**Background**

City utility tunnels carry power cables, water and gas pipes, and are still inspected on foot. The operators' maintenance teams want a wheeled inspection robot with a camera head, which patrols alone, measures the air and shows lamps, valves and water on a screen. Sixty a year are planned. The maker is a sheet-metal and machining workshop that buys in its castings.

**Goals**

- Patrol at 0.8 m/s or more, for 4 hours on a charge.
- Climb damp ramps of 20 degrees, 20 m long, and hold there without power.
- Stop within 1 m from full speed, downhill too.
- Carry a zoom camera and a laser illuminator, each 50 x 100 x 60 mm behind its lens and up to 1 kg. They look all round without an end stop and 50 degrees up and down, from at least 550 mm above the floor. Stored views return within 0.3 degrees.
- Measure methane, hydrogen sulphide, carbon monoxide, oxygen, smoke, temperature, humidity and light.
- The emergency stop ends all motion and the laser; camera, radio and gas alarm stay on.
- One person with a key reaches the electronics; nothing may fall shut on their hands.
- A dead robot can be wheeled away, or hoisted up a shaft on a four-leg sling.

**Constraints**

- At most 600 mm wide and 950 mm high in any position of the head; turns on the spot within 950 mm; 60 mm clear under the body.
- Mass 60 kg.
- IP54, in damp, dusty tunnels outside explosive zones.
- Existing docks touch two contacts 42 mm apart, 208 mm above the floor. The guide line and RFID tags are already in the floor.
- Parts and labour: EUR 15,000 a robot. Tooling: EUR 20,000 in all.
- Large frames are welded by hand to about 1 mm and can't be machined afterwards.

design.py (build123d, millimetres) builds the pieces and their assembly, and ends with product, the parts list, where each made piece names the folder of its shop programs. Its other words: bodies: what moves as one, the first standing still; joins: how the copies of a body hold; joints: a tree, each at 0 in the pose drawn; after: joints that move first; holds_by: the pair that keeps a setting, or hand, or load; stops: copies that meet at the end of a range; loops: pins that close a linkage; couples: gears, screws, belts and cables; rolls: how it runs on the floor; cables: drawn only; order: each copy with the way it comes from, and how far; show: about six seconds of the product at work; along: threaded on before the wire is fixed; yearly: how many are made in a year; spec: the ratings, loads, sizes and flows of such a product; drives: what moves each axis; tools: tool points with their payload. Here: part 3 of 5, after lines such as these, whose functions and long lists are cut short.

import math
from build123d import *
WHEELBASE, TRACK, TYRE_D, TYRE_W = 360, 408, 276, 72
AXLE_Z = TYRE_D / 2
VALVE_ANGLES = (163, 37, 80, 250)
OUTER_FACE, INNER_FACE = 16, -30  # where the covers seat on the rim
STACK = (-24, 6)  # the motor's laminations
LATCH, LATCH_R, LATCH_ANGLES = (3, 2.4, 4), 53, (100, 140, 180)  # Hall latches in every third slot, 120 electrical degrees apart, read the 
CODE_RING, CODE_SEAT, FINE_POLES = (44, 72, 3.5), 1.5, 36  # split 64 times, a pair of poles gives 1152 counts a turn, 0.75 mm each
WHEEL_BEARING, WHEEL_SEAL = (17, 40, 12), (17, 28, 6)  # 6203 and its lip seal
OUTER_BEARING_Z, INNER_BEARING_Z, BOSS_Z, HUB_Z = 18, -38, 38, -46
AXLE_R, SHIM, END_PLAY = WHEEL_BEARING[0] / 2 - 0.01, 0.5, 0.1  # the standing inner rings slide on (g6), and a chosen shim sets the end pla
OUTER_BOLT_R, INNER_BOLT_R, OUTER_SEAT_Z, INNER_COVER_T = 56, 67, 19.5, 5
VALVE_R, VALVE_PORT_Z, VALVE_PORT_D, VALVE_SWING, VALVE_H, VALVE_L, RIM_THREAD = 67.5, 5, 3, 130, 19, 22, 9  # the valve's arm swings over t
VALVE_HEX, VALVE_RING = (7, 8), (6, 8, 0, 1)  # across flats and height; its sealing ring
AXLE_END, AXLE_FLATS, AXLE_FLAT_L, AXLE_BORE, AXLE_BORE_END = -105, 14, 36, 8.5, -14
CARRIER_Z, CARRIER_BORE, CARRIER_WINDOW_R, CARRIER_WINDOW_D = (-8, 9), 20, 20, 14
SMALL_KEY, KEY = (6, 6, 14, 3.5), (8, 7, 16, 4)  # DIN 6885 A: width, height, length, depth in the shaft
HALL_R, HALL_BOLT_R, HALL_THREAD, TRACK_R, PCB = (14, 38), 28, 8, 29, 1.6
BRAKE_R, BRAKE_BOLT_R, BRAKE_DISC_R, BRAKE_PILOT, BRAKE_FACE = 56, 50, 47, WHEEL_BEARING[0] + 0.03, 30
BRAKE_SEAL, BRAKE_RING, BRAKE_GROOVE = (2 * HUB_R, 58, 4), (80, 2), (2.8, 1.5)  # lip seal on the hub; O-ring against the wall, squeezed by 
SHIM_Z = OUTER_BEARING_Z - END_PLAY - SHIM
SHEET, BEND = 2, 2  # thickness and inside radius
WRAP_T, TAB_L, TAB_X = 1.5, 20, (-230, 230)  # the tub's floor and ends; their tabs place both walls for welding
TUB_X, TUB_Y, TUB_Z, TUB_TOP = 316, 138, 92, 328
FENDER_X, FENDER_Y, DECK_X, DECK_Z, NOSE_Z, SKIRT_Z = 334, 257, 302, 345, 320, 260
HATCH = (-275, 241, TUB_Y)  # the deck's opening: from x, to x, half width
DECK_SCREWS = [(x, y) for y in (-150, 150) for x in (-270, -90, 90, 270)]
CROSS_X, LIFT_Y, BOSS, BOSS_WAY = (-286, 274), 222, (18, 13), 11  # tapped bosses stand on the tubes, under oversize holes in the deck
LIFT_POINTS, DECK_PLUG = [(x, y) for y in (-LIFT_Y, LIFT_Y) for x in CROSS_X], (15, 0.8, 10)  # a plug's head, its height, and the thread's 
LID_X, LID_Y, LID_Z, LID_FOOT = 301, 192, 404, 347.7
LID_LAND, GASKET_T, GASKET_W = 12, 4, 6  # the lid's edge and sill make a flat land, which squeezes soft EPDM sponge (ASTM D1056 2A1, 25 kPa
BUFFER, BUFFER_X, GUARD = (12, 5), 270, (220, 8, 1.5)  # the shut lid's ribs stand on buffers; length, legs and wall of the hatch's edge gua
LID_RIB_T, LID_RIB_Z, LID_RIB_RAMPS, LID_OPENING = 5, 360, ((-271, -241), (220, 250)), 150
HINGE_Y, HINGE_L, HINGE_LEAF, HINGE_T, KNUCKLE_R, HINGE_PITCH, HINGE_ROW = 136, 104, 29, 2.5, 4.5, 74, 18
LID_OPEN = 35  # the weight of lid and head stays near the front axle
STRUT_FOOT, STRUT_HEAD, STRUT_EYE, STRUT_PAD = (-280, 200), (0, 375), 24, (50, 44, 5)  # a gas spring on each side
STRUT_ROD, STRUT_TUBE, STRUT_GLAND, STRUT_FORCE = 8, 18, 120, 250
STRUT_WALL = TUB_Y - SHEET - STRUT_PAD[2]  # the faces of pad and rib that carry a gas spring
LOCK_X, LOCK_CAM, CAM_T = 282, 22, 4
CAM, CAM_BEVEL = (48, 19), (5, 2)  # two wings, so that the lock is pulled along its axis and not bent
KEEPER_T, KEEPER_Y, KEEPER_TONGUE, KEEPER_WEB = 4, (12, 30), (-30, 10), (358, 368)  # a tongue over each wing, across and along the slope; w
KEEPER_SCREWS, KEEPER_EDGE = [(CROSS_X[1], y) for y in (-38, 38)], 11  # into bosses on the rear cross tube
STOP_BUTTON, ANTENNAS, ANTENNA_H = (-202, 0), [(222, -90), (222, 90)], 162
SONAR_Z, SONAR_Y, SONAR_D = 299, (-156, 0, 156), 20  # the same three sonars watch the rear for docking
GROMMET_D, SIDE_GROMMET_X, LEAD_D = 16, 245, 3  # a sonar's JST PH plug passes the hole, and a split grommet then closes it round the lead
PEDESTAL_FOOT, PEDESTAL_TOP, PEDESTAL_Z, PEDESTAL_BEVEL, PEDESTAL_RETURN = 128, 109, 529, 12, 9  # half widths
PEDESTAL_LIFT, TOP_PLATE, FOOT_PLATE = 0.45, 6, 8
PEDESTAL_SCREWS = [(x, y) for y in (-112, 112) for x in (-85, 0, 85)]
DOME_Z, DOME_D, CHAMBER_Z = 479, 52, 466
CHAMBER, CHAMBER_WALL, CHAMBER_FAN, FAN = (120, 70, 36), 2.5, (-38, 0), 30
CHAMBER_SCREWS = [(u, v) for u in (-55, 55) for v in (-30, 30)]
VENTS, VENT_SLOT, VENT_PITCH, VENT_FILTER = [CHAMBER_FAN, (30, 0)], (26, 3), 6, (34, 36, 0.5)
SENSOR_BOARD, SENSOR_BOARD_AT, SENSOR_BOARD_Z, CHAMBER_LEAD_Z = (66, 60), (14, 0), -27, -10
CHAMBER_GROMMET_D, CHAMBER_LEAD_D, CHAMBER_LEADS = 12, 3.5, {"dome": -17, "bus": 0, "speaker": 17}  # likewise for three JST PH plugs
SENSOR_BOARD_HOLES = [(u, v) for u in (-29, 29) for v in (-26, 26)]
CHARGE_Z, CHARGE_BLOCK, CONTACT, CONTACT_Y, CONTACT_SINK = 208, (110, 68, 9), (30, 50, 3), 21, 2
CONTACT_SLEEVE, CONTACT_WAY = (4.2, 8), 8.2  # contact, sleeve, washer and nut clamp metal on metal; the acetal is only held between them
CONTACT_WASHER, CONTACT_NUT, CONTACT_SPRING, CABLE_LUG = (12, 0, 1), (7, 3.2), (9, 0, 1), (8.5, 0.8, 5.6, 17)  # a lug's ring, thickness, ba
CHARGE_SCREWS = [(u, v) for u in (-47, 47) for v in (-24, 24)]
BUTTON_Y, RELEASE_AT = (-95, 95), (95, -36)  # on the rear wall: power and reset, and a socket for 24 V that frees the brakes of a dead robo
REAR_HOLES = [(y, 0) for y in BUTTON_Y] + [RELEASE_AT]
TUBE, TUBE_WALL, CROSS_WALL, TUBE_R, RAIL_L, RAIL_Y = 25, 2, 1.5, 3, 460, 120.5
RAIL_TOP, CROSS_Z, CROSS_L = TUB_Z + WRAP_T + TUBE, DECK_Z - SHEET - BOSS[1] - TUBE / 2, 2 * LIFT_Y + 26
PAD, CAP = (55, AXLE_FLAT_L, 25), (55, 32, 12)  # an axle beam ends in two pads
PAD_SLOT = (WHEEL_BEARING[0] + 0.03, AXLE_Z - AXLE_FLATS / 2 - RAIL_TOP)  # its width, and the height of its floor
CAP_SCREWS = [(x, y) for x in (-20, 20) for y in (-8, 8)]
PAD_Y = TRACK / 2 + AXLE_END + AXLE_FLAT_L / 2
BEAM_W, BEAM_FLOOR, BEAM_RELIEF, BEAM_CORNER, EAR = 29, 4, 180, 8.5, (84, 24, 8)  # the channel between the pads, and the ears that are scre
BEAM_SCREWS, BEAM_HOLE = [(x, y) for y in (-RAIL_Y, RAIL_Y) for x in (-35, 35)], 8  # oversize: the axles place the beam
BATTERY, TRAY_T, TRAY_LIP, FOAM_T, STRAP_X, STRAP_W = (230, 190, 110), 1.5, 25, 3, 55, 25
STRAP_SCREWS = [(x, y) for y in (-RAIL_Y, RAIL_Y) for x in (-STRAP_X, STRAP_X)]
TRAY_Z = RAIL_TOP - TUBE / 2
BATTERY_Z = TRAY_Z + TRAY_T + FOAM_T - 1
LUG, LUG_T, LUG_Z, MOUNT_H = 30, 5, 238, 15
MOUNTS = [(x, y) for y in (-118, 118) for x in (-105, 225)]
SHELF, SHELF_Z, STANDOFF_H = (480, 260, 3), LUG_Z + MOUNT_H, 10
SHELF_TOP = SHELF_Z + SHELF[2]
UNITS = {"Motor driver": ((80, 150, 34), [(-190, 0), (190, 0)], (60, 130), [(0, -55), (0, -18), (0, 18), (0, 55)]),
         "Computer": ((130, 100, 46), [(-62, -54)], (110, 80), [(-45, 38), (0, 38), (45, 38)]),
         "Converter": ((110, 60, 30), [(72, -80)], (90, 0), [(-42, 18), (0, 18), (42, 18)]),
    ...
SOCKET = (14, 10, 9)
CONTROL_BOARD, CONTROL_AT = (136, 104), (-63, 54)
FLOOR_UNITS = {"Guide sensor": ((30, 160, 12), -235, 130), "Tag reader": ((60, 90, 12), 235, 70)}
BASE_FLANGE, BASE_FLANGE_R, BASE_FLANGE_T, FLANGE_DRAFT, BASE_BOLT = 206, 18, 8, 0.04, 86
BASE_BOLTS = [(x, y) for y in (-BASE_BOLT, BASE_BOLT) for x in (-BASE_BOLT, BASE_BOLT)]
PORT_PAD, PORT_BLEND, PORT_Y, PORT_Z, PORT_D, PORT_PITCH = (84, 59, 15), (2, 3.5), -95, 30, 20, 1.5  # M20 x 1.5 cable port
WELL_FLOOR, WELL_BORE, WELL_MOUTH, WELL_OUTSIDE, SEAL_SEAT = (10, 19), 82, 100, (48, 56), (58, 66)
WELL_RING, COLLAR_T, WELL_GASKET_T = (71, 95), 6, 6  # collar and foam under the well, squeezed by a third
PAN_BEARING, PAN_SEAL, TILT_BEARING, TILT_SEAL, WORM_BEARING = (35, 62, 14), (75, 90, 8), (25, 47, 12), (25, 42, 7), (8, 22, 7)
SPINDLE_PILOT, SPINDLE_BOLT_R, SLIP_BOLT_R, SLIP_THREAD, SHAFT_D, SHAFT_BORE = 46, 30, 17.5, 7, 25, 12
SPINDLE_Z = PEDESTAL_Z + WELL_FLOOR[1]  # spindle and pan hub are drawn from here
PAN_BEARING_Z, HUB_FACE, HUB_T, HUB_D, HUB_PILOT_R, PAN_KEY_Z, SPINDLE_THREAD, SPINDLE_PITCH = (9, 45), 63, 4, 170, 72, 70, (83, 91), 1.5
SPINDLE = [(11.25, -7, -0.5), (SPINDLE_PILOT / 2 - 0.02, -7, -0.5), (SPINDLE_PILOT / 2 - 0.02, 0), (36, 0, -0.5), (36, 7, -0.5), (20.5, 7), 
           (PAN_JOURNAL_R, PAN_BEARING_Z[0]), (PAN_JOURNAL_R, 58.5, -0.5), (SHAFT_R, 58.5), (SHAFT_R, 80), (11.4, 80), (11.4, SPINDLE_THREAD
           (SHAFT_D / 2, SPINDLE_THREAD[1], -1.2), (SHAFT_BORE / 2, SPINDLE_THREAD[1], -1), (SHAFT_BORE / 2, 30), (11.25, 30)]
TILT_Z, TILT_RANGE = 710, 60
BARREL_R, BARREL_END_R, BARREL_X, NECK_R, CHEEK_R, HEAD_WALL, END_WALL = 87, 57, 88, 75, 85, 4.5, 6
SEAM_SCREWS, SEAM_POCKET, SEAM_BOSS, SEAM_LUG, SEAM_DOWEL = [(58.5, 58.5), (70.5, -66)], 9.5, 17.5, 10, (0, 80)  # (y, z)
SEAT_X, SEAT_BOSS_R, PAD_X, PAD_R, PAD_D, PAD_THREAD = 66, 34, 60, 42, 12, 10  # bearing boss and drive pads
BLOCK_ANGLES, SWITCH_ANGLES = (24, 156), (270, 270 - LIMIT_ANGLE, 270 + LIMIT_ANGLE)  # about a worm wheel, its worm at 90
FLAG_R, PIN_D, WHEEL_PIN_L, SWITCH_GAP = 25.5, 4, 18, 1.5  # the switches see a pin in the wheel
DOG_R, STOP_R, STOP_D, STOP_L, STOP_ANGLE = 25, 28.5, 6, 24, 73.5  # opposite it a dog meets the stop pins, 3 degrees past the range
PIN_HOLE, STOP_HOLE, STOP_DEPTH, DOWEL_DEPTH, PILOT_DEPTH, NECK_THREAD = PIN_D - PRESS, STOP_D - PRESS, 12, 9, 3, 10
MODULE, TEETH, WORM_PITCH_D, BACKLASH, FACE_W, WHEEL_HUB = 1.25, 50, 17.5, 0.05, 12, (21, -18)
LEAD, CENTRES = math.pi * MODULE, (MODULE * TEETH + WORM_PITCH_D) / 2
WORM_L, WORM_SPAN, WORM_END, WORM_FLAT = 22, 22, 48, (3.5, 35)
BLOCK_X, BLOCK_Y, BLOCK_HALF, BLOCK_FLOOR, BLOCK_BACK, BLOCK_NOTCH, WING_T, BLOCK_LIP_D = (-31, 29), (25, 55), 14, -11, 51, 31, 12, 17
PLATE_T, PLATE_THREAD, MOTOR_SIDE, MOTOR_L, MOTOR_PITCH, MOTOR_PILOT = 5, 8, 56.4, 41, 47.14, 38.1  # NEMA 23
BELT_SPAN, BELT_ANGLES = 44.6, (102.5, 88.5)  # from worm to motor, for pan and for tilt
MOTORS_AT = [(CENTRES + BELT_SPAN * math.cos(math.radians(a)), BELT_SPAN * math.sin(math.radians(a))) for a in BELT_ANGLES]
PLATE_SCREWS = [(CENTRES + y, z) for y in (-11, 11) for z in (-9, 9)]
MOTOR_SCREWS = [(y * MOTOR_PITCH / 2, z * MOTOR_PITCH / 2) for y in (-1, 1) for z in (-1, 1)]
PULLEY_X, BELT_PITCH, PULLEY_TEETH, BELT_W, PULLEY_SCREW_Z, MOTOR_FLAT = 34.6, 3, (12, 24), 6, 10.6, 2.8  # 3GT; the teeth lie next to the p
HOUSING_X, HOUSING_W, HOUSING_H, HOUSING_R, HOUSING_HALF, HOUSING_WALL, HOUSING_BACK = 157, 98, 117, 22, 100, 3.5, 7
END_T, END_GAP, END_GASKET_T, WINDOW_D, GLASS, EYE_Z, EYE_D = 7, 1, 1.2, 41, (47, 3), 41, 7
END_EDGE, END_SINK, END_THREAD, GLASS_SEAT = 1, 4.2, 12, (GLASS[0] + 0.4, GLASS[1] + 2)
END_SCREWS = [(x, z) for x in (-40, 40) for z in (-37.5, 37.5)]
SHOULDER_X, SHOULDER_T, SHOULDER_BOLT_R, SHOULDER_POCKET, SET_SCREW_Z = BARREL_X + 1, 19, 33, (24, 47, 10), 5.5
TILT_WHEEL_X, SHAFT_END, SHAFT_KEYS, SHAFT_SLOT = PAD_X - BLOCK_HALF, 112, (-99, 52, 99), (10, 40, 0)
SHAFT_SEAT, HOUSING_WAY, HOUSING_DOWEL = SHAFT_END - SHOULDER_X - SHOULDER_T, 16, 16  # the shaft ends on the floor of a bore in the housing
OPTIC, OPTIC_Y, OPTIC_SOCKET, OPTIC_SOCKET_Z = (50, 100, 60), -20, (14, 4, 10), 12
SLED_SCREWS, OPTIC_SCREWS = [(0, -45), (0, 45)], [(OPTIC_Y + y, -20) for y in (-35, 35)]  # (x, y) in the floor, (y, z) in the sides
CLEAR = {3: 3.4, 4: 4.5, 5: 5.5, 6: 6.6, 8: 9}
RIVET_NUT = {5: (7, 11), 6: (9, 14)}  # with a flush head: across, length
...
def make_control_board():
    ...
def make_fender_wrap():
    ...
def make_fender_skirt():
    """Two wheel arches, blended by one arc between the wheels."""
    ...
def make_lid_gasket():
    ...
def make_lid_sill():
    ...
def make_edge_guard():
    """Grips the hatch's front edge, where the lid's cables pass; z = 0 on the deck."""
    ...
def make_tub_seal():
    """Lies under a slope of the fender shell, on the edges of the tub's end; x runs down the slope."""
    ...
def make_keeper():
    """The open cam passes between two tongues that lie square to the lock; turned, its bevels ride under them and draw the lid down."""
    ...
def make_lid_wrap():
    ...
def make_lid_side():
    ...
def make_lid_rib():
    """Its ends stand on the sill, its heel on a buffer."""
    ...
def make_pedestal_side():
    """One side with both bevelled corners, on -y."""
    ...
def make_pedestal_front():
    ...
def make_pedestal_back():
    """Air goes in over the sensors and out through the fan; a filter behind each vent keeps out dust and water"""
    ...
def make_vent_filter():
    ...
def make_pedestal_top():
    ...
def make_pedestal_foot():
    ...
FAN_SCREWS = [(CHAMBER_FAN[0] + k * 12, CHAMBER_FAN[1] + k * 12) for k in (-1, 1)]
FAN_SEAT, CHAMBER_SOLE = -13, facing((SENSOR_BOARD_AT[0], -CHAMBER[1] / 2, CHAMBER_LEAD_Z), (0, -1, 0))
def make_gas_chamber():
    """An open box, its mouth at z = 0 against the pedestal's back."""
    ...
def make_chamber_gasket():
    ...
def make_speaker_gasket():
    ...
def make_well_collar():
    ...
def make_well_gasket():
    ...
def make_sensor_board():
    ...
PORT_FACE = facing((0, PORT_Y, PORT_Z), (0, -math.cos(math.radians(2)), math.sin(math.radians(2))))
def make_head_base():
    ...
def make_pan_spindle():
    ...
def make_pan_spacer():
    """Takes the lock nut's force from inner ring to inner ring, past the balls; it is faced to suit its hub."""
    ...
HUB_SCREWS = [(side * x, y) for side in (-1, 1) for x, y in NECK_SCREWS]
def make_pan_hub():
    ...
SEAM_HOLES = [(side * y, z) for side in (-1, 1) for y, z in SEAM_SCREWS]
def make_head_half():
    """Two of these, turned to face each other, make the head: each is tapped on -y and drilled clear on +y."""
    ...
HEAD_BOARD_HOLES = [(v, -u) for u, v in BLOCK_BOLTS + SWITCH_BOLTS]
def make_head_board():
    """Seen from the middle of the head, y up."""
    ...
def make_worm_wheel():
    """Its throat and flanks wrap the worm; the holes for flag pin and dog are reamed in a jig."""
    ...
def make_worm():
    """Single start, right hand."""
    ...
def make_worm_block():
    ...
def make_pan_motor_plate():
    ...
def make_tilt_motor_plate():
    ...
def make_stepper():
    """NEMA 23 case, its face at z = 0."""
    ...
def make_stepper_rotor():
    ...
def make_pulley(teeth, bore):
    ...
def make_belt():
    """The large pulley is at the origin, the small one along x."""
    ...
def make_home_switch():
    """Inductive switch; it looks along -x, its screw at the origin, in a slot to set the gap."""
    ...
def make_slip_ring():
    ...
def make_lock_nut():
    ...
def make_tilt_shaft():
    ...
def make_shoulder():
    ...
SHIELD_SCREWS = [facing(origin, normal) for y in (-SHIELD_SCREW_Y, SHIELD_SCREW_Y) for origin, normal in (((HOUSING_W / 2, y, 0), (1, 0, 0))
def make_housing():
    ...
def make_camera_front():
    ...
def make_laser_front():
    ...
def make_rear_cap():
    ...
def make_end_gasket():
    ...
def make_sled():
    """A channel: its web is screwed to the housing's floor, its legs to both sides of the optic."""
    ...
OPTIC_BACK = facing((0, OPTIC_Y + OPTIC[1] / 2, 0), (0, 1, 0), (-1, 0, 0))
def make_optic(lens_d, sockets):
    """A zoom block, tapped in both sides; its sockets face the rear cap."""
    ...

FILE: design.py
def make_illuminator():
    """Two screws at its back lay the beam on the camera's picture, in height and sideways, before the rear cap goes on."""
    with BuildPart() as block:
        add(make_optic(46, (OPTIC_SOCKET_Z,)))
        posts(OPTIC_BACK, [(0, -18), (-16, -4)], 7, 6)
    return block.part


# ---------------------------------------------------------------- bought units
def make_unit(name):
    """An electronic unit: cooling fins, keyed sockets on top, tapped feet."""
    (w, d, h), _, _, sockets = UNITS[name]
    with BuildPart() as unit:
        extrude(slab(Plane.XY, w, d, 3), h)
        if name in ("Motor driver", "Computer", "Converter"):
            with Locations(*[(x, 0, h) for x in range(8 - w // 2, w // 2 - 4, 8)]):
                Box(4, d, 6, align=DOWN, mode=Mode.SUBTRACT)
        with Locations(*[(*s, h - 6) for s in sockets]):
            Box(*SOCKET[:2], SOCKET[2] + 6, align=UP)
        with Locations(*[(x, y + SOCKET[1] / 2, h + SOCKET[2]) for x, y in sockets]):
            Box(4, 2, 5, align=DOWN)
        posts(Plane.XY, unit_feet(name)[0], 4, 9, Mode.SUBTRACT)
    return unit.part


BATTERY_SOCKETS = [(y, 70) for y in (45, 0, -45, -75)]  # load, charge, on/off, CAN


def make_battery():
    with BuildPart() as pack:
        Box(*BATTERY, align=UP)
        fillet(pack.edges().filter_by(Axis.X), 4)
        with Locations(*[(BATTERY[0] / 2, y, z) for y, z in BATTERY_SOCKETS]):
            Box(20, 22, 12)
    return pack.part


def make_floor_unit(name):
    size, _, pitch = FLOOR_UNITS[name]
    with BuildPart() as unit:
        extrude(slab(Plane.XY, *size[:2], 4), -size[2])
        posts(Plane.XY, [(0, 0)], 12, 12)
        holes(Plane.XY, [(0, -pitch / 2), (0, pitch / 2)], 4, 9)
    return unit.part


def make_speaker():
    with BuildPart() as speaker:
        extrude(slab(Plane.XY, *SPEAKER[:2], 3), SPEAKER[2])
        holes(facing((-SPEAKER[0] / 2, 0, 25), (-1, 0, 0)), [(0, 0)], 32, 3)
        posts(level(-SPEAKER_BUSH), [(0, 0)], 7.5, SPEAKER_BUSH)  # cable bush
        posts(Plane.XY, [(0, y) for y in SPEAKER_SCREWS], 4, 8, Mode.SUBTRACT)
    return speaker.part


def make_fan():
    with BuildPart() as fan:
        extrude(slab(Plane.XY, FAN, FAN, 2), 10)
        holes(level(10), [(0, 0)], FAN - 3, 10)
        posts(Plane.XY, [(0, 0)], 14, 10)
        with PolarLocations(10, 7):
            Box(8, 1, 8, align=UP)
        holes(level(10), ring(12 * math.sqrt(2), 4, 45), 3.2, 10)
    return fan.part


def make_rubber_mount():
    return revolved([(0, -8), (2.5, -8), (2.5, 0), (10, 0), (10, MOUNT_H), (2.5, MOUNT_H), (2.5, MOUNT_H - 7), (0, MOUNT_H - 7)])


def make_grommet(d, wall, lead):
    """It opens along a cut to take a lead that has its plug on; the cut is drawn shut"""
    r, bore = d / 2, lead / 2
    return revolved([(bore, -wall - 2), (r - 0.5, -wall - 2), (r + 0.7, -wall), (r, -wall), (r, 0), (r + 1.5, 0), (r + 1.5, 1.5), (bore, 1.5)])


def make_tube_plug():
    bore = TUBE - 2 * CROSS_WALL
    with BuildPart() as plug:
        extrude(slab(Plane.XY, TUBE, TUBE, TUBE_R), 3)
        extrude(slab(Plane.XY, bore, bore, TUBE_R - CROSS_WALL), -12)
        extrude(slab(Plane.XY, bore - 4, bore - 4), -12, mode=Mode.SUBTRACT)
    return plug.part


def make_deck_plug():
    d, height, length = DECK_PLUG
    with BuildPart() as plug:
        revolve(section([(0, -length), (4, -length, -0.8), (4, 0), (d / 2, 0), (d / 2 - height, height), (0, height)]), Axis.Z)
        extrude(hexagon(4, height), 4, (0, 0, -1), mode=Mode.SUBTRACT)
    return plug.part


def make_cable_lug():
    """Ring terminal; its barrel points along y."""
    d, t, barrel_d, reach = CABLE_LUG
    with BuildPart() as lug:
        posts(Plane.XY, [(0, 0)], d, t)
        extrude(slab(Plane.XY, 4, reach / 2 + 2, at=(0, reach / 4 + 1)), t)
        posts(Plane.XZ.offset(-reach), [(0, barrel_d / 2 + 0.1)], barrel_d, reach / 2)
        holes(level(t), [(0, 0)], 4.3, t)
    return lug.part


def make_access_plug():
    r = ACCESS_D / 2
    return revolved([(0, -2), (r + 2.5, -2), (r + 2.5, 0), (r, 0), (r, TOP_PLATE), (r + 0.6, TOP_PLATE), (r - 1, TOP_PLATE + 2), (0, TOP_PLATE + 2)])


def make_sonar():
    return revolved([(0, -13), (SONAR_D / 2, -13, -1), (SONAR_D / 2, 0), (12.5, 0), (12.5, 1), (9, 2.5), (8, 1.8), (0, 1.8)])


def make_stop_button():
    return revolved([(0, -40), (11, -40), (11, 0), (14, 0), (14, 3), (10.5, 4), (10.5, 13), (0, 13)])


def make_stop_mushroom():
    return revolved([(0, 13), (16, 13), (16, 22, 4), (8, 24.5), (0, 25)])


def make_push_button():
    return revolved([(0, -28), (9.5, -28), (9.5, 0), (11, 0), (11, 2, -0.8), (7.5, 2), (7.5, 2.8), (0, 2.8)])


def make_release_socket():
    """Two poles under a screw cap."""
    return revolved([(0, -20), (9.5, -20), (9.5, 0), (11.5, 0), (11.5, 2), (10, 2), (10, 8, -1), (0, 8)])


def make_dome_base():
    return revolved([(0, -14), (11, -14), (11, 0), (DOME_D / 2 + 1, 0), (DOME_D / 2 + 1, 9, -1), (0, 9)])


def make_dome():
    return revolved([(0, 9), (DOME_D / 2 - 1, 9), (DOME_D / 2 - 1, 38, DOME_D / 2 - 1.5), (0, 38)])


def make_antenna_foot():
    """Bulkhead socket, knuckle and ferrule."""
    with BuildPart() as foot:
        revolve(section([(0, -14), (8, -14), (8, 0), (11, 0), (11, 3), (7, 4), (7, 28), (10, 31), (10, 44), (9.3, 45), (10, 46), (10, 63, -1), (0, 63)]), Axis.Z)
        with Locations((0, 0, 17)):
            Cylinder(10, 17, rotation=(90, 0, 0))
    return foot.part


def make_antenna_rod():
    return revolved([(0, 63), (8.5, 63), (8.5, ANTENNA_H - 16), (0, ANTENNA_H - 16)])


def make_antenna_tip():
    return revolved([(0, ANTENNA_H - 16), (10, ANTENNA_H - 16), (10, ANTENNA_H, -1), (0, ANTENNA_H)])


def make_port_plug():
    with BuildPart() as plug:
        revolve(section([(0, -7), (PORT_D / 2, -7), (PORT_D / 2, 0), (12, 0), (12, 2.5, 1), (0, 2.5)]), Axis.Z)
        extrude(outline(ring(4.6, 6), level(2.5)), 4, (0, 0, -1), mode=Mode.SUBTRACT)
    return plug.part


def make_hinge_leaf(moving):
    """One leaf of a butt hinge along y, its pin on the axis: the lid's leaf stands up, the other lies down the nose."""
    along, out = (Vector(0, 0, 1), Vector(-1, 0, 0)) if moving else (NOSE.x_dir, NOSE.z_dir)
    back = Plane(origin=out * -KNUCKLE_R, x_dir=along, z_dir=out)
    row, step = HINGE_ROW if moving else HINGE_ROW - NOSE.to_local_coords(Vector(HINGE_X, 0, HINGE_Z)).X, HINGE_L / 5
    with BuildPart() as leaf:
        extrude(slab(back, HINGE_LEAF, HINGE_L, at=(HINGE_LEAF / 2, 0)), HINGE_T)
        Cylinder(KNUCKLE_R, HINGE_L, rotation=(90, 0, 0))
        with Locations(*[(0, k * step, 0) for k in ((-2, 0, 2) if moving else (-1, 1))]):
            Cylinder(KNUCKLE_R + 0.6, step + 0.2, rotation=(90, 0, 0), mode=Mode.SUBTRACT)
        Cylinder(2.05 if moving else 2, HINGE_L, rotation=(90, 0, 0), mode=Mode.SUBTRACT if moving else Mode.ADD)
        screws = [(row, k * HINGE_PITCH / 2) for k in (-1, 1)]
        if moving:
            countersunk(back.offset(HINGE_T), screws, 4, HINGE_T)
        else:
            holes(back.offset(HINGE_T), screws + [(row - 5, -12), (row + 3, 12)], CLEAR[4], HINGE_T)
    return leaf.part


def make_lock_body():
    return revolved([(6.05, -18), (9.5, -18), (9.5, 0), (12, 0), (12, 1.5), (10, 3), (6.05, 3)])

def make_lock_plug():
    """Its square end takes the cam."""
    with BuildPart() as plug:
        revolve(section([(0, -LOCK_CAM), (7.5, -LOCK_CAM), (7.5, -18.1), (6, -18.1), (6, 3.1), (7.5, 3.1), (7.5, 4), (0, 4)]), Axis.Z)
        extrude(slab(level(-LOCK_CAM), 7, 7), 0.2 - CAM_T)
        posts(level(-LOCK_CAM - CAM_T), [(0, 0)], 5, 10, Mode.SUBTRACT)
        extrude(slab(level(4), 1.6, 8), -8, mode=Mode.SUBTRACT)
    return plug.part


def make_lock_cam():
    """Its bevels ride under the keeper and draw the lid down."""
    with BuildPart() as cam:
        extrude(slots(Plane.XY, [(0, 0)], *CAM, 90), CAM_T)
        top = cam.faces().sort_by(Axis.Z)[-1]
        chamfer(top.edges(), *CAM_BEVEL, reference=top)
        extrude(slab(Plane.XY, 7.3, 7.3), CAM_T, mode=Mode.SUBTRACT)
    return cam.part


STRUT_L = math.dist(STRUT_FOOT, STRUT_HEAD)
LID_ARM = Vector(STRUT_HEAD[0] - HINGE_X, 0, STRUT_HEAD[1] - HINGE_Z).rotate(Axis.Y, -LID_OPEN)
STRUT_STROKE = math.dist(STRUT_FOOT, (HINGE_X + LID_ARM.X, HINGE_Z + LID_ARM.Z)) - STRUT_L
STRUT_Y = STRUT_WALL - 0.2 - STRUT_EYE / 2


def make_strut_rod():
    """Gas spring along z, from the eye on the tub."""
    piston, r, bore = STRUT_GLAND + 10 + STRUT_STROKE, STRUT_ROD / 2, STRUT_TUBE / 2 - 1.5
    with BuildPart() as rod:
        revolve(section([(0, 0), (r, 0), (r, piston), (bore - 0.05, piston), (bore - 0.05, piston + 12), (0, piston + 12)]), Axis.Z)
        Cylinder(9, STRUT_EYE, rotation=(90, 0, 0))
        Cylinder(5.05, STRUT_EYE, rotation=(90, 0, 0), mode=Mode.SUBTRACT)
    return rod.part


def make_strut_tube():
    top, gland, r, bore = STRUT_L - 22, STRUT_ROD / 2 + 0.05, STRUT_TUBE / 2, STRUT_TUBE / 2 - 1.5
    with BuildPart() as tube:
        revolve(section([(gland, STRUT_GLAND), (r, STRUT_GLAND, 2), (r, top, 2), (4, top), (4, STRUT_L), (0, STRUT_L), (0, top - 5), (bore, top - 5), (bore, STRUT_GLAND + 10),
                         (gland, STRUT_GLAND + 10)]), Axis.Z)
        with Locations((0, 0, STRUT_L)):
            Cylinder(9, STRUT_EYE, rotation=(90, 0, 0))
            Cylinder(5.05, STRUT_EYE, rotation=(90, 0, 0), mode=Mode.SUBTRACT)
    return tube.part


def make_sleeve_nut():
    return revolved([(3, 0), (5, 0), (5, STRUT_EYE + 0.4), (8, STRUT_EYE + 0.4), (8, STRUT_EYE + 3), (0, STRUT_EYE + 3), (0, 16), (3, 16)])


# ---------------------------------------------------------------- standard parts
CAP_HEAD = {3: (5.5, 2.5), 4: (7, 3), 5: (8.5, 4), 6: (10, 5), 8: (13, 6)}  # across, key
BUTTON_HEAD = {3: (5.7, 2), 4: (7.6, 2.5), 5: (9.5, 3), 6: (10.5, 4), 8: (14, 5)}


def hexagon(across, z=0):
    return outline(ring(across / math.sqrt(3), 6), level(z))


def make_screw(name):
    standard, size = name.split()
    m, length = map(float, size.lstrip("M").split("x"))
    tip = [(0, -length), (m / 2, -length, -0.1 * m)]
    if standard == "ISO4762":
        (d, key), top = CAP_HEAD[m], m
        head = [(m / 2, 0), (d / 2, 0), (d / 2, top, -0.08 * m)]
    elif standard == "TAPPING":
        key, top, tip = 2, 2.4, [(0, -length), (0.3, -length), (m / 2, 0.8 * m - length)]
        head = [(m / 2, 0), (2.75, 0), (2.75, 1.4), (1.8, top)]
    elif standard == "ISO7380":
        (d, key), top = BUTTON_HEAD[m], 0.55 * m
        head = [(m / 2, 0), (d / 2, 0), (d / 2, 0.15 * top), (0.4 * d, 0.65 * top), (0.65 * key, top)]
    elif standard == "ISO10642":
        key, top = BUTTON_HEAD[m][1], 0
        head = [(m / 2, -0.62 * m), (1.12 * m, 0)]
    elif standard == "ISO4026":
        key, top, head = m / 2, 0, [(m / 2, 0)]
    else:
        key, top, head = 13, 0, [(m / 2, 0)]
    with BuildPart() as screw:
        revolve(section(tip + head + [(0, top)]), Axis.Z)
        if standard == "ISO4017":
            extrude(hexagon(key), 5.3, (0, 0, 1))
        else:
            extrude(hexagon(key, top), 0.42 * m, (0, 0, -1), mode=Mode.SUBTRACT)
    return screw.part


def make_nut(m, across, height):
    with BuildPart() as nut:
        extrude(hexagon(across), height, (0, 0, 1))
        holes(level(height), [(0, 0)], m, height)
    return nut.part


def make_head_nut():
    """ISO 7040 M8, with its nylon ring."""
    with BuildPart() as nut:
        add(make_nut(8, 13, 6.8))
        revolve(section([(4, 6.8), (6.1, 6.8), (5.2, 9.2), (4, 9.2)]), Axis.Z)
    return nut.part


def make_clinch_nut(m):
    shank, body, height = CLINCH[m]
    return revolved([(m / 2, -0.9), (shank / 2, -0.9), (shank / 2, 0), (body / 2, 0), (body / 2, height), (m / 2, height)])


def make_rivet_nut(m):
    d, length = RIVET_NUT[m]
    return revolved([(m / 2, -length), (d / 2, -length, -0.4), (d / 2, 0), (m / 2, 0)])


def make_o_ring(bore, cord):
    with BuildPart() as o_ring:
        Torus((bore + cord) / 2, cord / 2)
    return o_ring.part


def make_pin(d, length):
    return revolved([(0, 0), (d / 2, 0, -0.4), (d / 2, length, -0.4), (0, length)])


def make_buffer():
    d, height = BUFFER
    return revolved([(0, -height), (d / 2 - 1, -height), (d / 2, 0), (0, 0)])


def make_key(size):
    with BuildPart() as key:
        extrude(slots(Plane.XY, [(0, 0)], size[2], size[0]), size[1])
    return key.part


def make_rings(size):
    """A ball bearing's inner and outer ring."""
    bore, outside, width = size
    parting = bore + 0.32 * (outside - bore)
    return (revolved([(bore / 2, 0, -0.3), (parting / 2, 0), (parting / 2, width), (bore / 2, width, -0.3)]),
            revolved([(parting / 2 + 0.05, 0), (outside / 2, 0, -0.3), (outside / 2, width, -0.3), (parting / 2 + 0.05, width)]))


def make_seal(size):
    bore, outside, width = (size[0] / 2, size[1] / 2, size[2])
    return revolved([(outside, 0), (outside, width), (bore + 0.6, width), (bore, width / 2), (bore + 1.5, 1), (bore + 1.8, width - 1.5), (outside - 1.5, width - 1.5), (outside - 1.5, 0)])


# ---------------------------------------------------------------- places
def on(frames, spots=((0, 0),), z=0, turn=Location()):
    """A place for each spot of each frame."""
    frames = [f.location if isinstance(f, Plane) else f for f in (frames if isinstance(frames, list) else [frames])]
    return [frame * Pos(*spot, z) * turn for frame in frames for spot in spots]


def placed(piece, *places):
    return [place * piece for some in places for place in some]


FLOOR, ALONG_X, HALF_TURN = Location(), Plane.YZ.location, Rot(0, 0, 180)
CORNERS = [(x, side) for side in (-1, 1) for x in (-WHEELBASE / 2, WHEELBASE / 2)]
WHEELS = ["front left wheel", "rear left wheel", "front right wheel", "rear right wheel"]
HUBS = [Pos(x, side * TRACK / 2, AXLE_Z) * Rot(0, 0, 90 + side * 90) * Rot(90, 0, 0) for x, side in CORNERS]
RIMS = [hub * Rot(0, 0, angle) for hub, angle in zip(HUBS, VALVE_ANGLES)]
CARRIERS = on(HUBS, turn=Rot(0, 0, 90))
VALVE_SEATS = on(RIMS, [(VALVE_R, 0)], OUTER_FACE, Rot(0, 0, VALVE_SWING))
VALVES = on(VALVE_SEATS, z=VALVE_RING[3])
LATCHES = [hub * Rot(0, 0, angle) * Pos(LATCH_R, 0, STACK[0]) for hub in HUBS for angle in LATCH_ANGLES]
WALL_Z, HALL_Z, WASHER_T = TUB_Y - TRACK / 2, CARRIER_Z[1] + 0.5, 0.5
PADS = [Pos(x, side * PAD_Y, RAIL_TOP) for x, side in CORNERS]
CAPS = on(PADS, z=PAD_SLOT[1] + AXLE_FLATS)
BEAMS = [Pos(x, 0, RAIL_TOP) for x in (-WHEELBASE / 2, WHEELBASE / 2)]
CROSS_ENDS = [facing((x, side * CROSS_L / 2, CROSS_Z), (0, side, 0)) for side in (-1, 1) for x in CROSS_X]
CONTACTS = on(TUB_REAR, [(-CONTACT_Y, 0), (CONTACT_Y, 0)], CHARGE_BLOCK[2] - CONTACT_SINK)
STUDS = on(CONTACTS, z=CONTACT_SINK - CHARGE_BLOCK[2], turn=FLIP)  # behind the block, z into the tub
CABLE_LUGS = on(STUDS, z=CONTACT_WASHER[2] + CONTACT_NUT[1])
GROMMETS = on(TUB_ENDS, z=-WRAP_T, turn=FLIP) + on([facing((end * SIDE_GROMMET_X, side * (TUB_Y - SHEET), SONAR_Z), (0, -side, 0)) for side in (-1, 1) for end in (-1, 1)])
HINGES = [Pos(HINGE_X, side * HINGE_Y, HINGE_Z) for side in (-1, 1)]
NOSE_SCREWS, LID_SCREWS = [(HINGE_ROW, y) for y in HINGE_HOLES], [(y, HINGE_ROW) for y in HINGE_HOLES]
STRUT_AXIS = Vector(STRUT_HEAD[0] - STRUT_FOOT[0], 0, STRUT_HEAD[1] - STRUT_FOOT[1]).normalized()
STRUTS = [Plane(origin=(STRUT_FOOT[0], side * STRUT_Y, STRUT_FOOT[1]), x_dir=Vector(0, 1, 0).cross(STRUT_AXIS), z_dir=STRUT_AXIS).location for side in (-1, 1)]
STRUT_FEET, STRUT_HEADS = ([facing((x, side * STRUT_WALL, z), (0, -side, 0)) for side in (-1, 1)] for x, z in (STRUT_FOOT, STRUT_HEAD))
RIB_Y = [side * (STRUT_WALL + LID_RIB_T / 2) for side in (-1, 1)]
SENSOR_SEAT = on(CHAMBER_FACE, [SENSOR_BOARD_AT], SENSOR_BOARD_Z)
BASE, SPINDLE_SEAT, HEAD = Pos(0, 0, PEDESTAL_Z), Pos(0, 0, SPINDLE_Z), Pos(0, 0, TILT_Z)
HALVES = [HEAD, HEAD * HALF_TURN]
AXIS_ENDS = [half * facing((0, 0, 0), (1, 0, 0), (0, 0, -1)).location for half in HALVES]  # z outward along the tilt axis, x down
DRIVES = [SPINDLE_SEAT * Pos(0, 0, HUB_FACE + BLOCK_HALF), HEAD * DRIVE_PADS.offset(BLOCK_HALF).location]  # pan, tilt
PLATES = [drive * Pos(BLOCK_X[1], 0, 0) * ALONG_X for drive in DRIVES]
MOTORS = [plate * Pos(*centre) for plate, centre in zip(PLATES, MOTORS_AT)]
WORMS = on(DRIVES, [(0, CENTRES)], turn=ALONG_X)
SMALL_PULLEYS, LARGE_PULLEYS = on(MOTORS, z=PULLEY_X - BLOCK_X[1]), on(WORMS, z=PULLEY_X)
SWITCHES = [DRIVES[k] * Rot(0, 0, angle) * Pos(PAD_R, 0, -BLOCK_HALF) for k, angle in [(0, SWITCH_ANGLES[0])] + [(1, a) for a in SWITCH_ANGLES]]
HEAD_BOARD = HALVES[1] * DRIVE_PADS.location * Rot(0, 0, 90)
SHOULDERS = on(AXIS_ENDS, z=SHOULDER_X)
HOUSINGS = on(HALVES, [(HOUSING_X, 0)])  # laser, camera
OPTICS = [Pos(housing.position) for housing in HOUSINGS]
SLED_SIDES = [place * Pos(side * (OPTIC[0] / 2 + SHEET), y, z) * facing((0, 0, 0), (side, 0, 0)).location for place in OPTICS for side in (-1, 1) for y, z in OPTIC_SCREWS]
FRONTS, REARS = ([place * facing((0, side * (HOUSING_HALF - END_T), 0), (0, side, 0), (-side, 0, 0)).location for place in OPTICS] for side in (-1, 1))
SHIELD_SEATS = [housing * seat.location for housing in HOUSINGS for seat in SHIELD_SCREWS]
SCREWS = {"Outer cover screw": "ISO4762 M4x12", "Inner cover screw": "ISO7380 M4x12", "Hall board screw": "ISO7380 M3x8", "Brake screw": "ISO7380 M4x12", "Axle cap screw": "ISO4762 M8x30",
          "Beam screw": "ISO4762 M6x20", "Keeper screw": "ISO7380 M8x16",
          "Strap screw": "ISO4762 M5x12", "Shelf screw": "ISO7380 M5x8", "Unit screw": "ISO7380 M4x10", "Control board screw": "ISO7380 M3x8", "Floor screw": "ISO7380 M4x8",
          "Charge block screw": "ISO10642 M4x16", "Contact screw": "ISO10642 M4x25", "Deck screw": "ISO7380 M5x8", "Nose hinge screw": "ISO4762 M4x8", "Lid hinge screw": "ISO10642 M4x8",
          "Strut screw": "ISO7380 M6x16", "Cam screw": "ISO7380 M5x8", "Pedestal screw": "ISO7380 M6x10", "Chamber screw": "ISO7380 M3x8", "Sensor board screw": "TAPPING 2.9x6.5",
          "Fan screw": "TAPPING 2.9x16", "Speaker screw": "ISO7380 M4x12", "Head bolt": "ISO4017 M8x30", "Spindle screw": "ISO4762 M5x16", "Slip ring screw": "ISO7380 M3x8",
          "Block screw": "ISO4762 M4x20", "Switch screw": "ISO7380 M4x12", "Plate screw": "ISO10642 M3x12", "Motor screw": "ISO4762 M4x10", "Pulley screw": "ISO4026 M3x4",
          "Head board screw": "ISO7380 M4x8", "Seam screw": "ISO4762 M4x20", "Neck screw": "ISO10642 M5x12", "Shoulder screw": "ISO4762 M5x16", "Key screw": "ISO4026 M6x8",
          "End screw": "ISO4762 M4x12", "Sled screw": "ISO10642 M4x8", "Optic screw": "ISO7380 M3x6", "Shield screw": "ISO7380 M3x20"}


def screws(name, *places):
    return placed(make_screw(SCREWS[name]), *places)


if __name__ == "__main__":
    wheel_rings, pan_rings, tilt_rings, worm_rings = map(make_rings, (WHEEL_BEARING, PAN_BEARING, TILT_BEARING, WORM_BEARING))
    wheel_seats = [hub * Pos(0, 0, z) for hub in HUBS for z in (OUTER_BEARING_Z, INNER_BEARING_Z)]
    pan_seats = [SPINDLE_SEAT * Pos(0, 0, z) for z in PAN_BEARING_Z]
    worm_seats = [worm * Pos(0, 0, z) for worm in WORMS for z in (-WORM_SPAN - WORM_BEARING[2], WORM_SPAN)]
    pulley_screws = [pulley * Pos(flat + 4, 0, PULLEY_SCREW_Z) * ALONG_X for pair in zip(SMALL_PULLEYS, LARGE_PULLEYS) for pulley, flat in zip(pair, (MOTOR_FLAT, WORM_FLAT[0]))]
    on_key = Plane.ZY.location * FLIP  # a key's length along z, its height along x
    assembly = Compound(children=[
        make_tub_wrap(),  # Tub wrap-1
        make_left_tub_side(),  # Left tub side-1
        make_right_tub_side(),  # Right tub side-1
        *placed(make_frame_rail(), on(FLOOR, [(0, -RAIL_Y), (0, RAIL_Y)], RAIL_TOP - TUBE / 2)),  # Frame rail
        *placed(make_cross_tube(), on(FLOOR, [(x, 0) for x in CROSS_X], CROSS_Z, Rot(0, 0, 90))),  # Cross tube
        *placed(make_tapped_boss(), on(FLOOR, LIFT_POINTS + KEEPER_SCREWS, CROSS_Z + TUBE / 2)),  # Tapped boss
        *placed(make_tube_plug(), on(CROSS_ENDS)),  # Tube plug
        Pos(0, 0, TRAY_Z) * make_battery_tray(),  # Battery tray-1
        *placed(make_shelf_lug(), [Pos(x, math.copysign(TUB_Y - SHEET, y), LUG_Z) * Rot(0, 0, 180 * (y < 0)) * FLIP for x, y in MOUNTS]),  # Shelf lug
        *placed(make_strut_pad(), on(STRUT_FEET, turn=FLIP)),  # Strut pad
        *placed(make_clinch_nut(5), on(FLOOR, DECK_SCREWS, DECK_Z - 2 * SHEET, FLIP)),  # Deck nut
        *placed(make_clinch_nut(4), on(TUB_REAR, CHARGE_SCREWS, -WRAP_T, FLIP)),  # Charge block nut
        *placed(make_grommet(GROMMET_D, SHEET, LEAD_D), GROMMETS),  # Grommet
        *placed(make_rivet_nut(6), on(BEAMS, BEAM_SCREWS)),  # Beam nut
        *placed(make_axle_beam(), BEAMS),  # Axle beam
        *placed(sleeve(6.4, *M6_WASHER), on(BEAMS, BEAM_SCREWS, EAR[2])),  # Beam washer
        *screws("Beam screw", on(BEAMS, BEAM_SCREWS, EAR[2] + M6_WASHER[2])),  # Beam screw

        *placed(make_axle(), HUBS),  # Axle
        *placed(make_key(SMALL_KEY), on(CARRIERS, [(CARRIER_BORE / 2 - SMALL_KEY[3], 0)], sum(CARRIER_Z) / 2, on_key)),  # Carrier key
        *placed(make_stator_carrier(), CARRIERS),  # Stator carrier
        *placed(make_stator(), HUBS),  # Stator
        *placed(make_hall_latch(), LATCHES),  # Hall latch
        *placed(make_winding(), [hub * end for hub in HUBS for end in (Pos(0, 0, STACK[1]), Pos(0, 0, STACK[0]) * FLIP)]),  # Winding
        *placed(sleeve(3.2, 7, 0, WASHER_T), on(CARRIERS, HALL_BOLTS, CARRIER_Z[1])),  # Hall board washer
        *placed(make_hall_board(), on(CARRIERS, z=HALL_Z)),  # Hall board
        *screws("Hall board screw", on(CARRIERS, HALL_BOLTS, HALL_Z + PCB)),  # Hall board screw
        *placed(make_rim(), RIMS),  # Rim
        *placed(make_tyre(), RIMS),  # Tyre
        *placed(make_magnet_ring(), RIMS),  # Magnet ring
        *placed(make_outer_cover(), RIMS),  # Outer cover
        *placed(make_inner_cover(), RIMS),  # Inner cover
        *placed(sleeve(*CODE_RING[:2], OUTER_BEARING_Z - CODE_RING[2], OUTER_BEARING_Z), RIMS),  # Code ring
        *placed(sleeve(WHEEL_BEARING[0] + 0.1, 24, SHIM_Z, SHIM_Z + SHIM), HUBS),  # Wheel shim
        *placed(wheel_rings[0], wheel_seats),  # Wheel bearing inner
        *placed(wheel_rings[1], wheel_seats),  # Wheel bearing outer
        *placed(make_seal(WHEEL_SEAL), [rim * end for rim in RIMS for end in (Pos(0, 0, BOSS_Z - WHEEL_SEAL[2]), Pos(0, 0, HUB_Z + WHEEL_SEAL[2]) * FLIP)]),  # Wheel seal
        *screws("Outer cover screw", on(RIMS, OUTER_BOLTS, OUTER_SEAT_Z)),  # Outer cover screw
        *screws("Inner cover screw", on(RIMS, INNER_BOLTS, INNER_FACE - INNER_COVER_T, FLIP)),  # Inner cover screw
        *placed(sleeve(*VALVE_RING), VALVE_SEATS),  # Valve ring
        *placed(make_valve(), VALVES),  # Valve
        *placed(make_valve_cap(), on(VALVES, [(VALVE_L - 5, 0)], VALVE_H, ALONG_X)),  # Valve cap
        *placed(make_brake(), on(HUBS, z=WALL_Z)),  # Brake
        *placed(make_brake_disc(), on(RIMS, z=WALL_Z)),  # Brake disc
        *placed(make_seal(BRAKE_SEAL), on(HUBS, z=WALL_Z + BRAKE_FACE, turn=FLIP)),  # Brake seal
        *placed(make_o_ring(*BRAKE_RING), on(HUBS, z=WALL_Z + BRAKE_GROOVE[1] / 2)),  # Brake ring
        *placed(sleeve(4.3, *M4_WASHER), on(HUBS, BRAKE_BOLTS, WALL_Z - SHEET, FLIP)),  # Brake washer
        *screws("Brake screw", on(HUBS, BRAKE_BOLTS, WALL_Z - SHEET - M4_WASHER[2], FLIP)),  # Brake screw
        *placed(make_axle_cap(), CAPS),  # Axle cap
        *screws("Axle cap screw", on(CAPS, CAP_SCREWS, CAP[2])),  # Axle cap screw

        Pos(FLOOR_UNITS["Guide sensor"][1], 0, TUB_Z) * make_floor_unit("Guide sensor"),  # Guide sensor-1
        Pos(FLOOR_UNITS["Tag reader"][1], 0, TUB_Z) * make_floor_unit("Tag reader"),  # Tag reader-1
        *screws("Floor screw", on(FLOOR, FLOOR_SCREWS, TUB_Z + WRAP_T)),  # Floor screw
        TUB_REAR.location * make_charge_block(),  # Charge block-1
        *placed(make_charge_contact(), CONTACTS),  # Charge contact
        *screws("Contact screw", on(CONTACTS, z=CONTACT[2])),  # Contact screw
        *placed(sleeve(*CONTACT_SLEEVE, CONTACT_SINK - CHARGE_BLOCK[2], 0), CONTACTS),  # Contact sleeve
        *placed(sleeve(4.3, *CONTACT_WASHER), STUDS),  # Contact washer
        *placed(make_nut(4, *CONTACT_NUT), on(STUDS, z=CONTACT_WASHER[2]), on(CABLE_LUGS, z=CABLE_LUG[1] + CONTACT_SPRING[2])),  # Contact nut
        *placed(make_cable_lug(), CABLE_LUGS),  # Cable lug
        *placed(sleeve(4.3, *CONTACT_SPRING), on(CABLE_LUGS, z=CABLE_LUG[1])),  # Lug washer
        *screws("Charge block screw", on(TUB_REAR, CHARGE_SCREWS, CHARGE_BLOCK[2])),  # Charge block screw
        *placed(make_push_button(), on(TUB_REAR, [(y, 0) for y in BUTTON_Y])),  # Push button
        *placed(make_release_socket(), on(TUB_REAR, [RELEASE_AT])),  # Release socket
        *placed(make_nut(19, 22, 4), on(TUB_REAR, REAR_HOLES, -WRAP_T, FLIP)),  # Button nut
        Pos(0, 0, TRAY_Z + TRAY_T) * make_battery_pad(),  # Battery pad-1
        Pos(0, 0, BATTERY_Z) * make_battery(),  # Battery-1
        *placed(make_battery_strap(), on(FLOOR, [(-STRAP_X, 0), (STRAP_X, 0)], RAIL_TOP)),  # Battery strap
        *placed(make_rivet_nut(5), on(FLOOR, STRAP_SCREWS, RAIL_TOP)),  # Strap nut
        *screws("Strap screw", on(FLOOR, STRAP_SCREWS, RAIL_TOP + TRAY_T)),  # Strap screw
        *placed(make_rubber_mount(), on(FLOOR, MOUNTS, LUG_Z)),  # Rubber mount
        Pos(0, 0, SHELF_Z) * make_shelf(),  # Shelf-1
        *screws("Shelf screw", on(FLOOR, MOUNTS, SHELF_TOP)),  # Shelf screw
        *placed(make_unit("Motor driver"), on(FLOOR, UNITS["Motor driver"][1], SHELF_TOP)),  # Motor driver
        *placed(make_unit("Computer"), on(FLOOR, UNITS["Computer"][1], SHELF_TOP)),  # Computer
        *placed(make_unit("Converter"), on(FLOOR, UNITS["Converter"][1], SHELF_TOP)),  # Converter
        *placed(make_unit("Router"), on(FLOOR, UNITS["Router"][1], SHELF_TOP)),  # Router
        *placed(make_unit("Contactor"), on(FLOOR, UNITS["Contactor"][1], SHELF_TOP)),  # Contactor
        *placed(make_unit("Fuse holder"), on(FLOOR, UNITS["Fuse holder"][1], SHELF_TOP)),  # Fuse holder
        *placed(make_unit("Precharge relay"), on(FLOOR, UNITS["Precharge relay"][1], SHELF_TOP)),  # Precharge relay
        *placed(make_unit("Safety relay"), on(FLOOR, UNITS["Safety relay"][1], SHELF_TOP)),  # Safety relay
        *screws("Unit screw", on(FLOOR, SHELF_SCREWS, SHELF_Z, FLIP)),  # Unit screw
        *placed(sleeve(3, 4.2, 0, STANDOFF_H), on(FLOOR, STANDOFFS, SHELF_Z)),  # Standoff
        Pos(*CONTROL_AT, SHELF_Z + STANDOFF_H) * make_control_board(),  # Control board-1
        *screws("Control board screw", on(FLOOR, STANDOFFS, SHELF_Z + STANDOFF_H + PCB)),  # Control board screw

        make_fender_wrap(),  # Fender wrap-1
        *placed(make_fender_skirt(), on(FLOOR, [(0, side * (FENDER_Y - SHEET / 2)) for side in (-1, 1)])),  # Fender skirt
        make_keeper(),  # Keeper-1
        *screws("Keeper screw", on(FLOOR, KEEPER_SCREWS, DECK_Z + KEEPER_T)),  # Keeper screw
        *placed(make_deck_plug(), on(FLOOR, LIFT_POINTS, DECK_Z)),  # Deck plug
        *placed(make_clinch_nut(4), on(NOSE, NOSE_SCREWS, -SHEET, FLIP)),  # Nose hinge nut
        *placed(make_tub_seal(), on([NOSE, HALF_TURN * NOSE.location], z=-SHEET - GASKET_T)),  # Tub seal
        *placed(make_sonar(), on(FENDER_ENDS, [(y, 0) for y in SONAR_Y])),  # Sonar
        *screws("Deck screw", on(FLOOR, DECK_SCREWS, DECK_Z)),  # Deck screw
        Pos(0, 0, DECK_Z) * make_lid_gasket(),  # Lid gasket-1
        *placed(make_buffer(), on(FLOOR, [(BUFFER_X, y) for y in RIB_Y], DECK_Z, FLIP)),  # Lid buffer
        Pos(HATCH[0], 0, DECK_Z) * make_edge_guard(),  # Edge guard-1
        *placed(make_hinge_leaf(False), HINGES),  # Nose leaf
        *placed(make_hinge_leaf(True), HINGES),  # Lid leaf
        *screws("Nose hinge screw", on(NOSE, NOSE_SCREWS, HINGE_T)),  # Nose hinge screw
        *screws("Lid hinge screw", on(LID_FRONT, LID_SCREWS, HINGE_T)),  # Lid hinge screw
        make_lid_wrap(),  # Lid wrap-1
        *placed(make_lid_side(), on(FLOOR, [(0, side * (LID_Y - SHEET / 2)) for side in (-1, 1)])),  # Lid side
        *placed(make_lid_rib(), on(FLOOR, [(0, y) for y in RIB_Y])),  # Lid rib
        Pos(0, 0, LID_FOOT) * make_lid_sill(),  # Lid sill-1
        *placed(make_clinch_nut(4), on(LID_FRONT, LID_SCREWS, -SHEET, FLIP)),  # Lid hinge nut
        *placed(make_strut_rod(), STRUTS),  # Strut rod
        *placed(make_strut_tube(), STRUTS),  # Strut tube
        *placed(make_sleeve_nut(), on(STRUT_FEET + STRUT_HEADS)),  # Sleeve nut
        *screws("Strut screw", on(STRUT_FEET, z=STRUT_WALL - TUB_Y, turn=FLIP), on(STRUT_HEADS, z=-LID_RIB_T, turn=FLIP)),  # Strut screw
        LOCK.location * make_lock_body(),  # Lock body-1
        LOCK.location * make_lock_plug(),  # Lock plug-1
        *placed(make_nut(19, 22, 4), on(LOCK, z=-SHEET, turn=FLIP)),  # Lock nut
        *placed(make_lock_cam(), on(LOCK, z=-LOCK_CAM - CAM_T)),  # Lock cam
        *screws("Cam screw", on(LOCK, z=-LOCK_CAM - CAM_T, turn=FLIP)),  # Cam screw
        Pos(*STOP_BUTTON, LID_Z) * make_stop_button(),  # Stop button-1
        Pos(*STOP_BUTTON, LID_Z) * make_stop_mushroom(),  # Stop mushroom-1
        *placed(make_nut(22, 27, 5), on(FLOOR, [STOP_BUTTON], LID_Z - SHEET, FLIP), on(DOME, z=-SHEET, turn=FLIP)),  # Panel nut
        *placed(make_antenna_foot(), on(FLOOR, ANTENNAS, LID_Z)),  # Antenna foot
        *placed(make_antenna_rod(), on(FLOOR, ANTENNAS, LID_Z)),  # Antenna rod
        *placed(make_antenna_tip(), on(FLOOR, ANTENNAS, LID_Z)),  # Antenna tip
        *placed(make_nut(16, 19, 4), on(FLOOR, ANTENNAS, LID_Z - SHEET, FLIP)),  # Antenna nut

        *placed(make_pedestal_side(), [FLOOR, HALF_TURN]),  # Pedestal side
        DOME.location * make_pedestal_front(),  # Pedestal front-1
        pedestal_face(1, CHAMBER_Z).location * make_pedestal_back(),  # Pedestal back-1
        *placed(make_vent_filter(), on(CHAMBER_FACE, VENTS, END_GAP - VENT_FILTER[2])),  # Vent filter
        Pos(0, 0, PEDESTAL_Z - TOP_PLATE) * make_pedestal_top(),  # Pedestal top-1
        Pos(0, 0, LID_Z) * make_pedestal_foot(),  # Pedestal foot-1
        *screws("Pedestal screw", on(FLOOR, PEDESTAL_SCREWS, LID_Z - SHEET, FLIP)),  # Pedestal screw
        DOME.location * make_dome_base(),  # Dome base-1
        DOME.location * make_dome(),  # Dome-1
        CHAMBER_FACE.location * make_gas_chamber(),  # Gas chamber-1

        CHAMBER_FACE.offset((END_GAP - END_GASKET_T) / 2).location * make_chamber_gasket(),  # Chamber gasket-1
        *placed(sleeve(3, 4, -6, 0), on(CHAMBER_FACE, CHAMBER_SCREWS)),  # Chamber insert
        *placed(make_grommet(CHAMBER_GROMMET_D, CHAMBER_WALL, CHAMBER_LEAD_D), on(CHAMBER_FACE.location * CHAMBER_SOLE.location, [(u, 0) for u in CHAMBER_LEADS.values()])),  # Chamber grommet
        *placed(make_sensor_board(), SENSOR_SEAT),  # Sensor board
        *screws("Sensor board screw", on(SENSOR_SEAT, SENSOR_BOARD_HOLES, PCB)),  # Sensor board screw
        *placed(make_fan(), on(CHAMBER_FACE, [CHAMBER_FAN], FAN_SEAT)),  # Fan
        *screws("Fan screw", on(CHAMBER_FACE, FAN_SCREWS, FAN_SEAT + 10)),  # Fan screw
        *screws("Chamber screw", on(CHAMBER_FACE, CHAMBER_SCREWS, SHEET + END_GAP)),  # Chamber screw
        BASE * Pos(SPEAKER_X, 0, (END_GAP - END_GASKET_T) / 2) * make_speaker_gasket(),  # Speaker gasket-1
        BASE * Pos(SPEAKER_X, 0, END_GAP) * make_speaker(),  # Speaker-1
        *screws("Speaker screw", on(BASE, [(SPEAKER_X, y) for y in SPEAKER_SCREWS], -TOP_PLATE, FLIP)),  # Speaker screw

        BASE * make_well_collar(),  # Well collar-1
        BASE * Pos(0, 0, COLLAR_T) * make_well_gasket(),  # Well gasket-1
        BASE * Pos(*ACCESS, -TOP_PLATE) * make_access_plug(),  # Access plug-1
        BASE * make_head_base(),  # Head base-1
        BASE * PORT_FACE.location * make_port_plug(),  # Port plug-1
        *placed(sleeve(8.4, 16, 0, 1.6), on(BASE, BASE_BOLTS, BASE_FLANGE_T)),  # Head washer
        *screws("Head bolt", on(BASE, BASE_BOLTS, BASE_FLANGE_T + 1.6)),  # Head bolt
        *placed(make_head_nut(), on(BASE, BASE_BOLTS, -TOP_PLATE, FLIP)),  # Head nut
        BASE * Pos(0, 0, SEAL_SEAT[0]) * make_seal(PAN_SEAL),  # Pan seal-1
        SPINDLE_SEAT * make_pan_spindle(),  # Pan spindle-1
        *screws("Spindle screw", on(BASE, SPINDLE_BOLTS, WELL_FLOOR[0], FLIP)),  # Spindle screw
        SPINDLE_SEAT * Pos(0, 0, SPINDLE[0][1]) * make_slip_ring(),  # Slip ring-1
        *screws("Slip ring screw", on(SPINDLE_SEAT, SLIP_BOLTS, SPINDLE[0][1] - 2.4, FLIP)),  # Slip ring screw
        *placed(pan_rings[0], pan_seats),  # Pan bearing inner
        *placed(pan_rings[1], pan_seats),  # Pan bearing outer
        pan_seats[0] * Pos(0, 0, PAN_BEARING[2]) * make_pan_spacer(),  # Pan spacer-1
        SPINDLE_SEAT * make_pan_hub(),  # Pan hub-1
        DRIVES[0] * Pos(0, 0, FACE_W / 2) * make_lock_nut(),  # Spindle nut-1
        *placed(make_key(KEY), on(SPINDLE_SEAT, [(SHAFT_D / 2 - KEY[3], 0)], PAN_KEY_Z, on_key), *[on(AXIS_ENDS[0], [(SHAFT_D / 2 - KEY[3], 0)], z, on_key) for z in SHAFT_KEYS]),  # Key

        *placed(make_worm_wheel(), DRIVES),  # Worm wheel
        *placed(make_pin(PIN_D, WHEEL_PIN_L), on(DRIVES, [(0, -FLAG_R)], FACE_W / 2 - WHEEL_PIN_L)),  # Flag pin
        DRIVES[1] * Pos(0, DOG_R, FACE_W / 2 - WHEEL_PIN_L) * make_pin(STOP_D, WHEEL_PIN_L),  # Dog pin-1
        *placed(make_worm_block(), DRIVES),  # Worm block
        *placed(sleeve(4.3, *M4_WASHER), on(DRIVES, BLOCK_BOLTS, WING_T - BLOCK_HALF)),  # Block washer
        *screws("Block screw", on(DRIVES, BLOCK_BOLTS, WING_T - BLOCK_HALF + M4_WASHER[2])),  # Block screw
        *placed(make_worm(), WORMS),  # Worm
        *placed(worm_rings[0], worm_seats),  # Worm bearing inner
        *placed(worm_rings[1], worm_seats),  # Worm bearing outer
        *placed(sleeve(BLOCK_LIP_D, WORM_BEARING[1] - 0.1, -SHIM, 0), worm_seats[::2]),  # Worm shim
        PLATES[0] * make_pan_motor_plate(),  # Pan motor plate-1
        PLATES[1] * make_tilt_motor_plate(),  # Tilt motor plate-1
        *screws("Plate screw", on(PLATES, PLATE_SCREWS, PLATE_T)),  # Plate screw
        *placed(make_stepper(), MOTORS),  # Stepper
        *placed(make_stepper_rotor(), MOTORS),  # Stepper rotor
        *screws("Motor screw", on(MOTORS, MOTOR_SCREWS, -5, FLIP)),  # Motor screw
        *placed(make_pulley(PULLEY_TEETH[0], 6.35), SMALL_PULLEYS),  # Motor pulley
        *placed(make_pulley(PULLEY_TEETH[1], WORM_BEARING[0]), LARGE_PULLEYS),  # Worm pulley
        *screws("Pulley screw", pulley_screws),  # Pulley screw
        *placed(make_belt(), [pulley * Pos(0, 0, 1.15) * Rot(0, 0, angle) for pulley, angle in zip(LARGE_PULLEYS, BELT_ANGLES)]),  # Belt
        *placed(make_home_switch(), SWITCHES),  # Home switch
        *screws("Switch screw", on(SWITCHES, z=7)),  # Switch screw

        *placed(make_head_half(), HALVES),  # Head half
        HEAD * Pos(-8, *SEAM_DOWEL) * ALONG_X * make_pin(PIN_D, 16),  # Seam dowel-1
        *placed(make_pin(STOP_D, STOP_L), on(HEAD * DRIVE_PADS.location, STOP_PINS, PAD_X - SEAT_X - STOP_DEPTH)),  # Stop pin
        *screws("Seam screw", on([half * ALONG_X for half in HALVES], SEAM_HOLES[2:], SEAM_LUG)),  # Seam screw
        *screws("Neck screw", on(SPINDLE_SEAT, HUB_SCREWS, HUB_FACE - HUB_T, FLIP)),  # Neck screw
        HEAD_BOARD * make_head_board(),  # Head board-1
        *screws("Head board screw", on(HEAD_BOARD, HEAD_BOARD_HOLES, PCB)),  # Head board screw
        *placed(tilt_rings[0], on(AXIS_ENDS, z=SEAT_X)),  # Tilt bearing inner
        *placed(tilt_rings[1], on(AXIS_ENDS, z=SEAT_X)),  # Tilt bearing outer
        *placed(make_seal(TILT_SEAL), on(AXIS_ENDS, z=BARREL_X - TILT_SEAL[2])),  # Tilt seal
        AXIS_ENDS[0] * make_tilt_shaft(),  # Tilt shaft-1
        AXIS_ENDS[0] * sleeve(SHAFT_D + 0.1, 32, SEAT_X - 2, SEAT_X),  # Support ring-1
        *placed(make_shoulder(), SHOULDERS),  # Shoulder
        *placed(make_pin(PIN_D, HOUSING_DOWEL), on(SHOULDERS, [(0, SHOULDER_BOLT_R)], SHOULDER_POCKET[2])),  # Housing dowel
        *screws("Shoulder screw", on(SHOULDERS, SHOULDER_BOLTS, SHOULDER_POCKET[2], FLIP)),  # Shoulder screw
        *screws("Key screw", on(SHOULDERS, [(SHAFT_D / 2 - KEY[3] + KEY[1] + 8, 0)], SET_SCREW_Z, ALONG_X)),  # Key screw
        *placed(make_housing(), HOUSINGS),  # Housing
        FRONTS[0] * make_laser_front(),  # Laser front-1
        FRONTS[1] * make_camera_front(),  # Camera front-1
        FRONTS[0] * Pos(0, 0, 2) * make_pin(GLASS[0], GLASS[1]),  # Laser window-1
        FRONTS[1] * Pos(0, 0, 2) * make_pin(GLASS[0], GLASS[1]),  # Camera window-1
        FRONTS[0] * Pos(0, EYE_Z, -3) * make_pin(EYE_D - 0.1, END_T + 2.5),  # Photocell-1
        *placed(make_rear_cap(), REARS),  # Rear cap
        *placed(make_end_gasket(), on(FRONTS + REARS, z=-(END_GAP + END_GASKET_T) / 2)),  # End gasket
        *screws("End screw", on(FRONTS + REARS, END_SCREWS, END_T - END_SINK)),  # End screw
        *placed(make_sled(), OPTICS),  # Sled
